Makers of flight cases, tool chests and instrument boxes need a lid stay hinge: a hinge that also stops the lid when it is open. Today they fit a strap or chain inside the case, which catches on the contents and takes a second fixing job. The new hinge must do both jobs from the outside of the rear wall. Two or three are fitted to a case.

The case travels in vans, is knocked about and is opened outdoors in rain. With the lid shut, the hinge must lie flat on the wall and have nothing loose to lose. The user opens and shuts the lid by hand. The hinge must match the case's other hardware, which is black.

The case maker drills holes in pairs 21 mm apart across the hinge, at any distance from the split line, and sets blind rivets from outside.

The hinge will be made by a small-hardware firm that presses and forms metal. Its tools need an inside bend radius of at least half the stock's thickness, and it has no welding line.

| Item | Target or limit |
|---|---|
| Volume | 100,000 hinges a year |
| Lid stops at | 80 to 100° from shut |
| Load at the stop, each hinge | 5 kg of lid, its weight 50 mm behind the hinge line |
| Flat wall available from the hinge line | 55 mm on the body, 50 mm on the lid |
| Width | 55 mm at most |
| Height off the wall, shut | 9 mm at most |
| Mass | 90 g at most |
| Rivets | 4.8 mm blind, ISO 15979, heads up to 10.1 mm |
| Corrosion | No red rust after 48 h of neutral salt spray |

The designer's answer:

**What the open lid does to the hinge**

The worst steady load comes at the stop. A 5 kg lid with its weight 50 mm behind the pin gives 5 × 9.81 × 0.05 = 2.5 N m. Its own weight holds the lid there, but only until a knock or a gust carries it past balance.

The hinge sits outside the rear wall, so its two halves swing toward each other as the lid opens. Beyond the barrel they come closer together. A strap or chain would go slack, so an outside stay has to be a strut.

**Where to stop the lid**

The simplest stop is a heel beside the pin. Within 9 mm of height, and with the pin's axis 3.5 mm off the wall, two mitred heels meet at 90° at most 5.5 × √2 = 7.8 mm from the axis: 2.5 / 0.0078 = 320 N on a small corner. A strut standing across the angle between the leaves has a far longer lever.

A jointed strut would need three more pivots. A rigid one needs a place to turn and a place to slide while the lid is closing. I choose a rigid wire loop, the bail. One crossbar turns in a short channel on the lid's leaf, and the other slides in a long channel on the body's leaf. A single wire down the middle would have to cut through the barrel when shut, or lie over it at 7.0 + 3.8 = 10.8 mm, above the 9 mm limit. The loop's legs pass outside the barrel's ends instead.

**Setting the triangle**

The inner end of the long channel can come no nearer the pin than the first rivets allow. The neck below the barrel ends at 4.0 mm, the rivet head needs 10.1 mm of flat, and the bend and wall take 1.5 mm. The channel therefore starts at 15.6 mm.

The short channel's outer wall is at 29.3 mm and the long one's at 36.5 mm. With 3.8 mm wire in the corners between outer walls and back layers, the crossbars stand 27.4 and 34.6 mm along their leaves. At 90° they are √(35.2² + 28.0²) = 45.0 mm apart, which is the bail's length between bar centres. Shut, the sliding bar is at 45.0 − 27.4 = 17.6 mm, so it slides 17.0 mm at most and stops just short of the inner wall.

The strut acts 21.1 mm from the pin and carries 2.5 / 0.0211 = 119 N. Moving the short channel in against its first rivets would cut the lever to about 16 mm and raise the load to about 150 N.

The long channel goes on the body. Its leaf is 50 mm long and would use up all the flat wall on the lid. The lid's leaf is 41.5 mm.

**Keeping the bail in, without welding**

A channel pressed into a single sheet would be open at the back, so the bail would rub on the case and fall out before fitting. Separate keeper plates would close it, but they add two pieces and hang all the strut's thrust on the rivets.

Each leaf is instead one strip of DC01 steel folded double round the pin. The back layer is the bail's track, and the upper layer carries the channel. The strut pushes the long channel's outer wall away from the pin with 119 × 35.2 / 45 = 93 N, and two paths take that back towards the barrel: over the channel's roof in the upper layer, and through the outer rivets into the back layer. Rivets through both layers, on both sides of each channel, stop it lifting.

The sheet is 1.0 mm. The leaves make up about three quarters of the hinge's 78 g, so 1.5 mm sheet would add about 29 g and break the 90 g limit.

**Room for the rivets**

Holes of 5.2 mm leave 0.4 mm for the two layers to line up round a 4.8 mm rivet. Rows lie at 9.05 and 43.5 mm on the body's leaf, and at 9.05 and 36.2 mm on the lid's. With the rivets centred, each keeps the largest head clear of the bends. On the lid's leaf the inner heads overhang the knuckle notches by up to 0.4 mm.

**Barrel and pin**

Each leaf has two knuckles, with 0.5 mm gaps between neighbours. The eyes are 5.0 mm inside and the pin is 4.8 mm, which leaves about 0.13 mm of play after coating. Even on one shear plane the pin sees at most 119 / 18.1 = 7 MPa.

A press fit or knurl would force the folded eye open. A pin's head would eat into the 1.45 mm between barrel and bail legs. So the pin slips through all four knuckles, and one knuckle of the body's leaf is staked from the back into a groove. The pin has two grooves, placed symmetrically, so it can go in either way round. Its ends lie 1.25 mm inside the barrel.

**Making 100,000 a year**

- **Leaves:** this volume pays for progressive dies, with different forming inserts for the two channels. The strip is pierced, the knuckle windows punched, the channel formed and the blank folded to an open U. Inside bends are 0.5 mm at the neck and inner walls and 0.8 mm at the outer walls; the firm's limit is 0.5 mm.
- **Bail:** C10C wire is bent on a wire former, with a 1.9 mm inside radius, half its thickness. The ends butt with a 0.2 mm gap in the middle of the turning crossbar, where the short channel hides them and they have no track to scrape.
- **Pin:** C10C wire is cropped and chamfered, and its grooves are rolled.
- **Finish:** all four pieces get 8 µm of zinc while they are loose. Black electrocoat, 20 µm, follows once the leaves are closed over the bail, because closing would crack it. The zinc protects the seams that paint doesn't reach. The pin gets no paint and its ends show, so its zinc is passivated black.

Nothing is bought in. The rivets are the case maker's.

**Order of assembly**

1. Slide each open leaf over its crossbar and press it shut round a mandrel. The bail is now captive.
2. Electrocoat the leaves and bail together.
3. Swing the leaves until the knuckles mesh, and push in the zinc-plated pin.
4. Hold the knuckle in a nest, so that its eye can't open, and strike the stake.
5. Work the hinge from flat to its stop and gauge the angle.

**Check against the brief**

- **Stop angle:** met, 90° against 80 to 100°. An error of 0.5 mm in the bail's length moves it by about 1.4°.
- **Load:** to be tested, riveted on. Each leg carries 59 N at 3.8 mm from where its crossbar leaves the wall. That gives 59 × 3.8 / 5.39 = 42 MPa in bending plus 5 in compression, 47 MPa in the wire with the bail centred. The worst eye is estimated at about 110 MPa, against a yield near 200; this is still to be tested. These sums are for a lid at rest: the blow when it falls back onto the stop has yet to be worked out, and tested too.
- **Wall space:** met, 50 mm of the 55 on the body and 41.5 mm of the 50 on the lid.
- **Width:** met, 48.5 mm over the bail, and at most 51.4 mm with the bail pushed to one side and back to the other; the limit is 55 mm.
- **Height:** met, 7.5 mm over the long channel, where 9 mm is allowed.
- **Mass:** met, about 78 g against 90 g.
- **Rivets:** pairs met, 21 mm apart. Seats for 10.1 mm heads not yet shown: the tightest flat is just 10.1 mm wide, and a rivet can sit 0.2 mm off centre, which puts the largest head on a bend. The other rows have the same fault, as their heads clear the bends by 0.15 mm at most. Before release, either that flat grows by 0.4 mm, with the long channel moved out and the bail lengthened to match, and the other rows move out until their heads clear the bends by 0.2 mm, or trial rivets must show that such a head still clamps.
- **Corrosion:** to be tested. The stake is struck after painting and breaks the paint at its pit, on the face against the case.
- **Volume:** the processes suit 100,000 a year; not costed.

**Weak spots I accept, and one still open**

- The load rating needs the case and lid walls behind the leaves and all eight rivets set. With no lid behind it, the lid's leaf is estimated to yield from about 1.9 N m.
- Until they are riveted, the two layers of a leaf may spring a millimetre or more apart at the tips.
- The riveter's nose can be 11 mm across at most, because the barrel and the long channel's wall are each 5.55 mm from the inner holes' centres. This one stays open: the case makers must be asked whether their riveters are that slim, and if not, the inner holes need more room on both sides.
- The wire has 1.7 mm of free height in the long channel and 1.0 mm in the short one, so the bail can rattle.

**Not yet cured: the falling lid**

Nothing damps the lid once it is pushed past balance, and nothing latches it open. On two or three hinges it can weigh 10 to 15 kg and crush a hand, so before release the hinge must get a catch that holds it open. That need is missed. Still to be worked out are the knock or gust that the catch must bear, a spring for it within the 9 mm of height, and how the user frees it with both hands clear of the lid's edge. The model doesn't have this catch.

design.py (build123d, millimetres) builds the pieces and their assembly, and ends with product, the parts list, where each made piece names the folder of its shop programs. Its other words: bodies: what moves as one, the first standing still; joins: how the copies of a body hold; joints: a tree, each at 0 in the pose drawn; holds_by: the pair that keeps a setting, or hand, or load; stops: copies that meet at the end of a range; loops: pins that close a linkage; order: each copy with the way it comes from, and how far; show: about six seconds of the product at work; stands: false if it is held, hung or bolted down; mounted: what a wall, door or bench holds; set: formed after fitting; along: threaded on before the wire is fixed; part_of: the larger machine; yearly: how many are made in a year; spec: the ratings, loads, sizes and flows of such a product; turn: leaves its place by turning.

FILE: design.py
"""Lid stay hinge: two leaves folded double round a pin, and a wire bail that stands between them as a strut."""
from math import atan2, degrees
from typing import NamedTuple

from build123d import *


ZINC_UM = 8  # microns of zinc on every piece; under the black it guards the seams and the bail's track

# Both leaves. Distances along a leaf are from the pin's axis, heights from its back.
SHEET = 1.0
WIDTH = 38.0
CORNER_R = 3.0
BEND_R = 0.8  # inside, at a channel's outer wall
TIGHT_R = 0.5  # inside, at its inner wall and at the neck below the eye: the least that the sheet bears
SEAM = 0.1  # between the two layers; the case's rivets draw it shut
EYE_D = 5.0  # inside the knuckles
AXIS_Z = SHEET + EYE_D / 2
NECK_END = AXIS_Z + TIGHT_R
KNUCKLE_PITCH = WIDTH / 4
KNUCKLE_GAP = 0.5
NOTCH_R = 0.5
HOLE_D = 5.2  # for 4.8 (3/16 inch) blind rivets, ISO 15979, with 0.4 for the two layers to line up
HOLE_PITCH = 21.0
RIVET_HEAD = 10.1
INNER_ROW = NECK_END + RIVET_HEAD / 2


class Leaf(NamedTuple):
    length: float
    notch: float  # where it ends beside the other leaf's knuckles
    rows: tuple  # of rivet holes
    inner_wall: float  # inside faces of the channel
    outer_wall: float
    height: float  # over the channel


# The slide leaf's notches reach the end of the neck's bend
# The short channel returns to the back layer by an inner wall like the long one's
SLIDE = Leaf(length=50.0, notch=NECK_END, rows=(INNER_ROW, 43.5), inner_wall=NECK_END + RIVET_HEAD + TIGHT_R + SHEET, outer_wall=36.5, height=7.5)
PIVOT = Leaf(length=41.5, notch=4.4, rows=(INNER_ROW, 36.2), inner_wall=24.0, outer_wall=29.3, height=6.8)

# Bail
WIRE_D = 3.8
BAIL_WIDTH = 48.5
BAIL_R = 3.8  # on the wire's centre line, the tightest that it bears
BUTT_GAP = 0.2  # the wire's ends meet inside the short channel

# Pin: its ends lie inside the barrel
PIN_D = EYE_D - 0.2  # 0.13 of play after coating
PIN_LENGTH = 35.5
PIN_CHAMFER = 0.4
# It slips through all four knuckles. The slide leaf's inner one is then staked from the back into a groove
STAKE_X = KNUCKLE_PITCH / 2
STAKE_D = 1.8  # at its root
STAKE_TIP_D = 1.2
GROOVE_D = 3.9
GROOVE_WIDTH = 2.3
STAKE_HEIGHT = (EYE_D - GROOVE_D) / 2
GROOVES = [PIN_LENGTH / 2 - STAKE_X, PIN_LENGTH / 2 + STAKE_X]  # two, so that it goes in either way round

# The lid stands open: each crossbar lies in the corner between a back layer and an outer wall
OPENING = 90  # from lying flat on the shut case
BAR_HEIGHT = SHEET + WIRE_D / 2
SLIDE_BAR = Vector(0, WIRE_D / 2 - SLIDE.outer_wall, BAR_HEIGHT)
PIVOT_BAR = Vector(0, AXIS_Z - BAR_HEIGHT, AXIS_Z + PIVOT.outer_wall - WIRE_D / 2)
STRUT = PIVOT_BAR - SLIDE_BAR
BAIL_LENGTH = STRUT.length  # between the crossbars' centres
BAIL_SLOPE = degrees(atan2(STRUT.Z, STRUT.Y))
# Off the case the hinge folds on backward, until the crossbar meets the same wall again
FREE_SWING = round(360 - 2 * (SLIDE_BAR - (0, 0, AXIS_Z)).get_angle(PIVOT_BAR - (0, 0, AXIS_Z)), 1)


def make_leaf(leaf):
    """One strip: back layer, eye, upper layer with its channel. The pin's axis is X, and the leaf points to -Y."""
    half = SHEET / 2
    eye = EYE_D / 2 + half
    upper = -eye + SHEET + SEAM
    roof = -eye + leaf.height - SHEET
    inner, outer = half - leaf.inner_wall, -half - leaf.outer_wall
    with BuildPart() as part:
        with BuildSketch(Plane.YZ):
            with BuildLine():  # the middle of the sheet
                Line((-leaf.length, -eye), (0, -eye))
                CenterArc((0, 0), eye, -90, 270)
                FilletPolyline((-eye, 0), (-eye, upper), (inner, upper), (inner, roof), (outer, roof), (outer, upper), (-leaf.length, upper),
                               radius=3 * [TIGHT_R + half] + 2 * [BEND_R + half])
            trace(line_width=SHEET)
        extrude(amount=WIDTH / 2, both=True)
        with BuildSketch():  # outline, with two knuckles and the rivet holes
            with Locations((0, -leaf.length)):
                Rectangle(WIDTH, leaf.length + AXIS_Z + SHEET, align=(Align.CENTER, Align.MIN))
            fillet(vertices().group_by(Axis.Y)[0], CORNER_R)
            with Locations((-KNUCKLE_PITCH / 2, -leaf.notch), (3 * KNUCKLE_PITCH / 2, -leaf.notch)):
                Rectangle(KNUCKLE_PITCH + KNUCKLE_GAP, leaf.length, align=(Align.CENTER, Align.MIN), mode=Mode.SUBTRACT)
            fillet(vertices().filter_by_position(Axis.Y, -leaf.notch - half, 0), NOTCH_R)
            with Locations([(0, -row) for row in leaf.rows]), GridLocations(HOLE_PITCH, 0, 2, 1):
                Circle(HOLE_D / 2, mode=Mode.SUBTRACT)
        extrude(amount=leaf.height, both=True, mode=Mode.INTERSECT)
    return part.part


def make_slide_leaf():
    with BuildPart() as part:
        add(make_leaf(SLIDE))
        for z, mode in (SHEET - AXIS_Z, Mode.ADD), (-AXIS_Z, Mode.SUBTRACT):  # the stake's lug in the eye, and its pit in the back
            with Locations((STAKE_X, 0, z)):
                Cone(STAKE_D / 2, STAKE_TIP_D / 2, STAKE_HEIGHT, align=(Align.CENTER, Align.CENTER, Align.MIN), mode=mode)
    return part.part


def make_pivot_leaf():
    return make_leaf(PIVOT)


def make_bail():
    """A loop in the XY plane; the pivot crossbar lies on X."""
    leg, end = (BAIL_WIDTH - WIRE_D) / 2, BUTT_GAP / 2
    with BuildPart() as part:
        with BuildLine():
            FilletPolyline((end, 0), (leg, 0), (leg, -BAIL_LENGTH), (-leg, -BAIL_LENGTH), (-leg, 0), (-end, 0), radius=BAIL_R)
        with BuildSketch(Plane.YZ.offset(end)):
            Circle(WIRE_D / 2)
        sweep()
    return part.part


def make_pin():
    with BuildPart() as part:
        Cylinder(PIN_D / 2, PIN_LENGTH, align=(Align.CENTER, Align.CENTER, Align.MIN))
        chamfer(edges().filter_by(GeomType.CIRCLE), PIN_CHAMFER)
        with BuildSketch(Plane.XZ):
            with Locations([(PIN_D / 2, z) for z in GROOVES]):
                Rectangle(PIN_D - GROOVE_D, GROOVE_WIDTH)
        revolve(axis=Axis.Z, mode=Mode.SUBTRACT)
    return part.part


if __name__ == "__main__":
    assembly = Compound(children=[
        Location((0, 0, AXIS_Z)) * make_slide_leaf(),  # Slide leaf-1
        Location((0, 0, AXIS_Z), (OPENING, 0, 180)) * make_pivot_leaf(),  # Pivot leaf-1
        Location(PIVOT_BAR, (BAIL_SLOPE, 0, 0)) * make_bail(),  # Bail-1
        Location((-PIN_LENGTH / 2, 0, AXIS_Z), (0, 90, 0)) * make_pin(),  # Pin-1
    ])

ACROSS = [1, 0, 0]
product = {
    "name": "Lid stay hinge",
    "yearly": 100000,
    "pieces": {
        # Each leaf is folded to an open U, zinc plated, slid over its crossbar and pressed shut. Only then do leaves and bail take their
        # finish, 0.02 of black electrocoat; the pin, its zinc passivated black, goes in last. Nothing but the fold joins a leaf's layers until it is riveted on.
        "Slide leaf": {"folder": "slide_leaf", "material": "steel DC01", "finish": "black paint", "set": True},
        "Pivot leaf": {"folder": "pivot_leaf", "material": "steel DC01", "finish": "black paint", "set": True},
        "Bail": {"folder": "bail", "material": "cold-heading steel C10C", "finish": "black paint"},
        "Pin": {"folder": "pin", "material": "cold-heading steel C10C", "finish": "black paint"},  # for its look only: black passivated zinc, unpainted
    },
    "bodies": {"case side": ["Slide leaf-1", "Pin-1"], "lid side": ["Pivot leaf-1"], "strut": ["Bail-1"]},
    "joins": [["Slide leaf-1", "Pin-1", "stake"]],
    "joints": [
        # On a case the lid shuts at -OPENING. The hand moves it, and its weight behind the pin keeps it on the stop
        {"name": "lid", "type": "hinge", "on": "case side", "moves": "lid side", "at": [0, 0, AXIS_Z], "axis": ACROSS,
         "range": [-FREE_SWING, 0], "holds_by": "hand"},
        # The crossbar has 1.0 by 1.5 of play in its channel; it is taken to turn where the load seats it
        {"name": "bail", "type": "hinge", "on": "lid side", "moves": "strut", "at": list(PIVOT_BAR), "axis": ACROSS},
    ],
    # The other crossbar has 1.7 of play under its roof; it is taken to slide on the back layer
    "loops": [{"between": ["case side", "strut"], "type": "slot", "at": list(SLIDE_BAR), "axis": ACROSS, "along": [0, 1, 0]}],
    "stops": [{"joint": "lid", "at": end, "between": ["Bail-1", "Slide leaf-1"]} for end in (0, -FREE_SWING)],  # on the outer wall
    "order": [
        {"put": ["Bail-1"]},
        {"put": ["Slide leaf-1"], "from": [0, 1, 0], "travel": 60},
        # slid on level and pressed shut, then swung down until the knuckles mesh
        {"put": ["Pivot leaf-1"], "turn": {"at": list(PIVOT_BAR), "axis": ACROSS, "angle": 90}, "from": [0, 1, 0], "travel": 30},
        {"put": ["Pin-1"], "from": [-1, 0, 0], "travel": 45},
    ],
    "show": [{"move": {"lid": -OPENING}, "seconds": 2}, {"move": {"lid": 0}, "seconds": 2},
             {"move": {"lid": -OPENING / 2}, "seconds": 1}, {"move": {"lid": 0}, "seconds": 1}],
    "stands": False,
    "mounted": ["Slide leaf-1", "Pivot leaf-1"],  # to the case and to its lid, by eight rivets that the case's maker brings
    "part_of": "flight case",
    "spec": {"size": [BAIL_WIDTH, SLIDE.length + AXIS_Z, PIVOT.length + AXIS_Z], "grams": 78,
             "mates": [["Slide leaf-1", f"holes {HOLE_PITCH:g}"], ["Pivot leaf-1", f"holes {HOLE_PITCH:g}"]],
             "loads": [{"joint": "lid", "newton_metres": 2.5}]},  # 5 kg of lid, 50 behind the pin; it enters by the rivets and the leaf's whole back
}
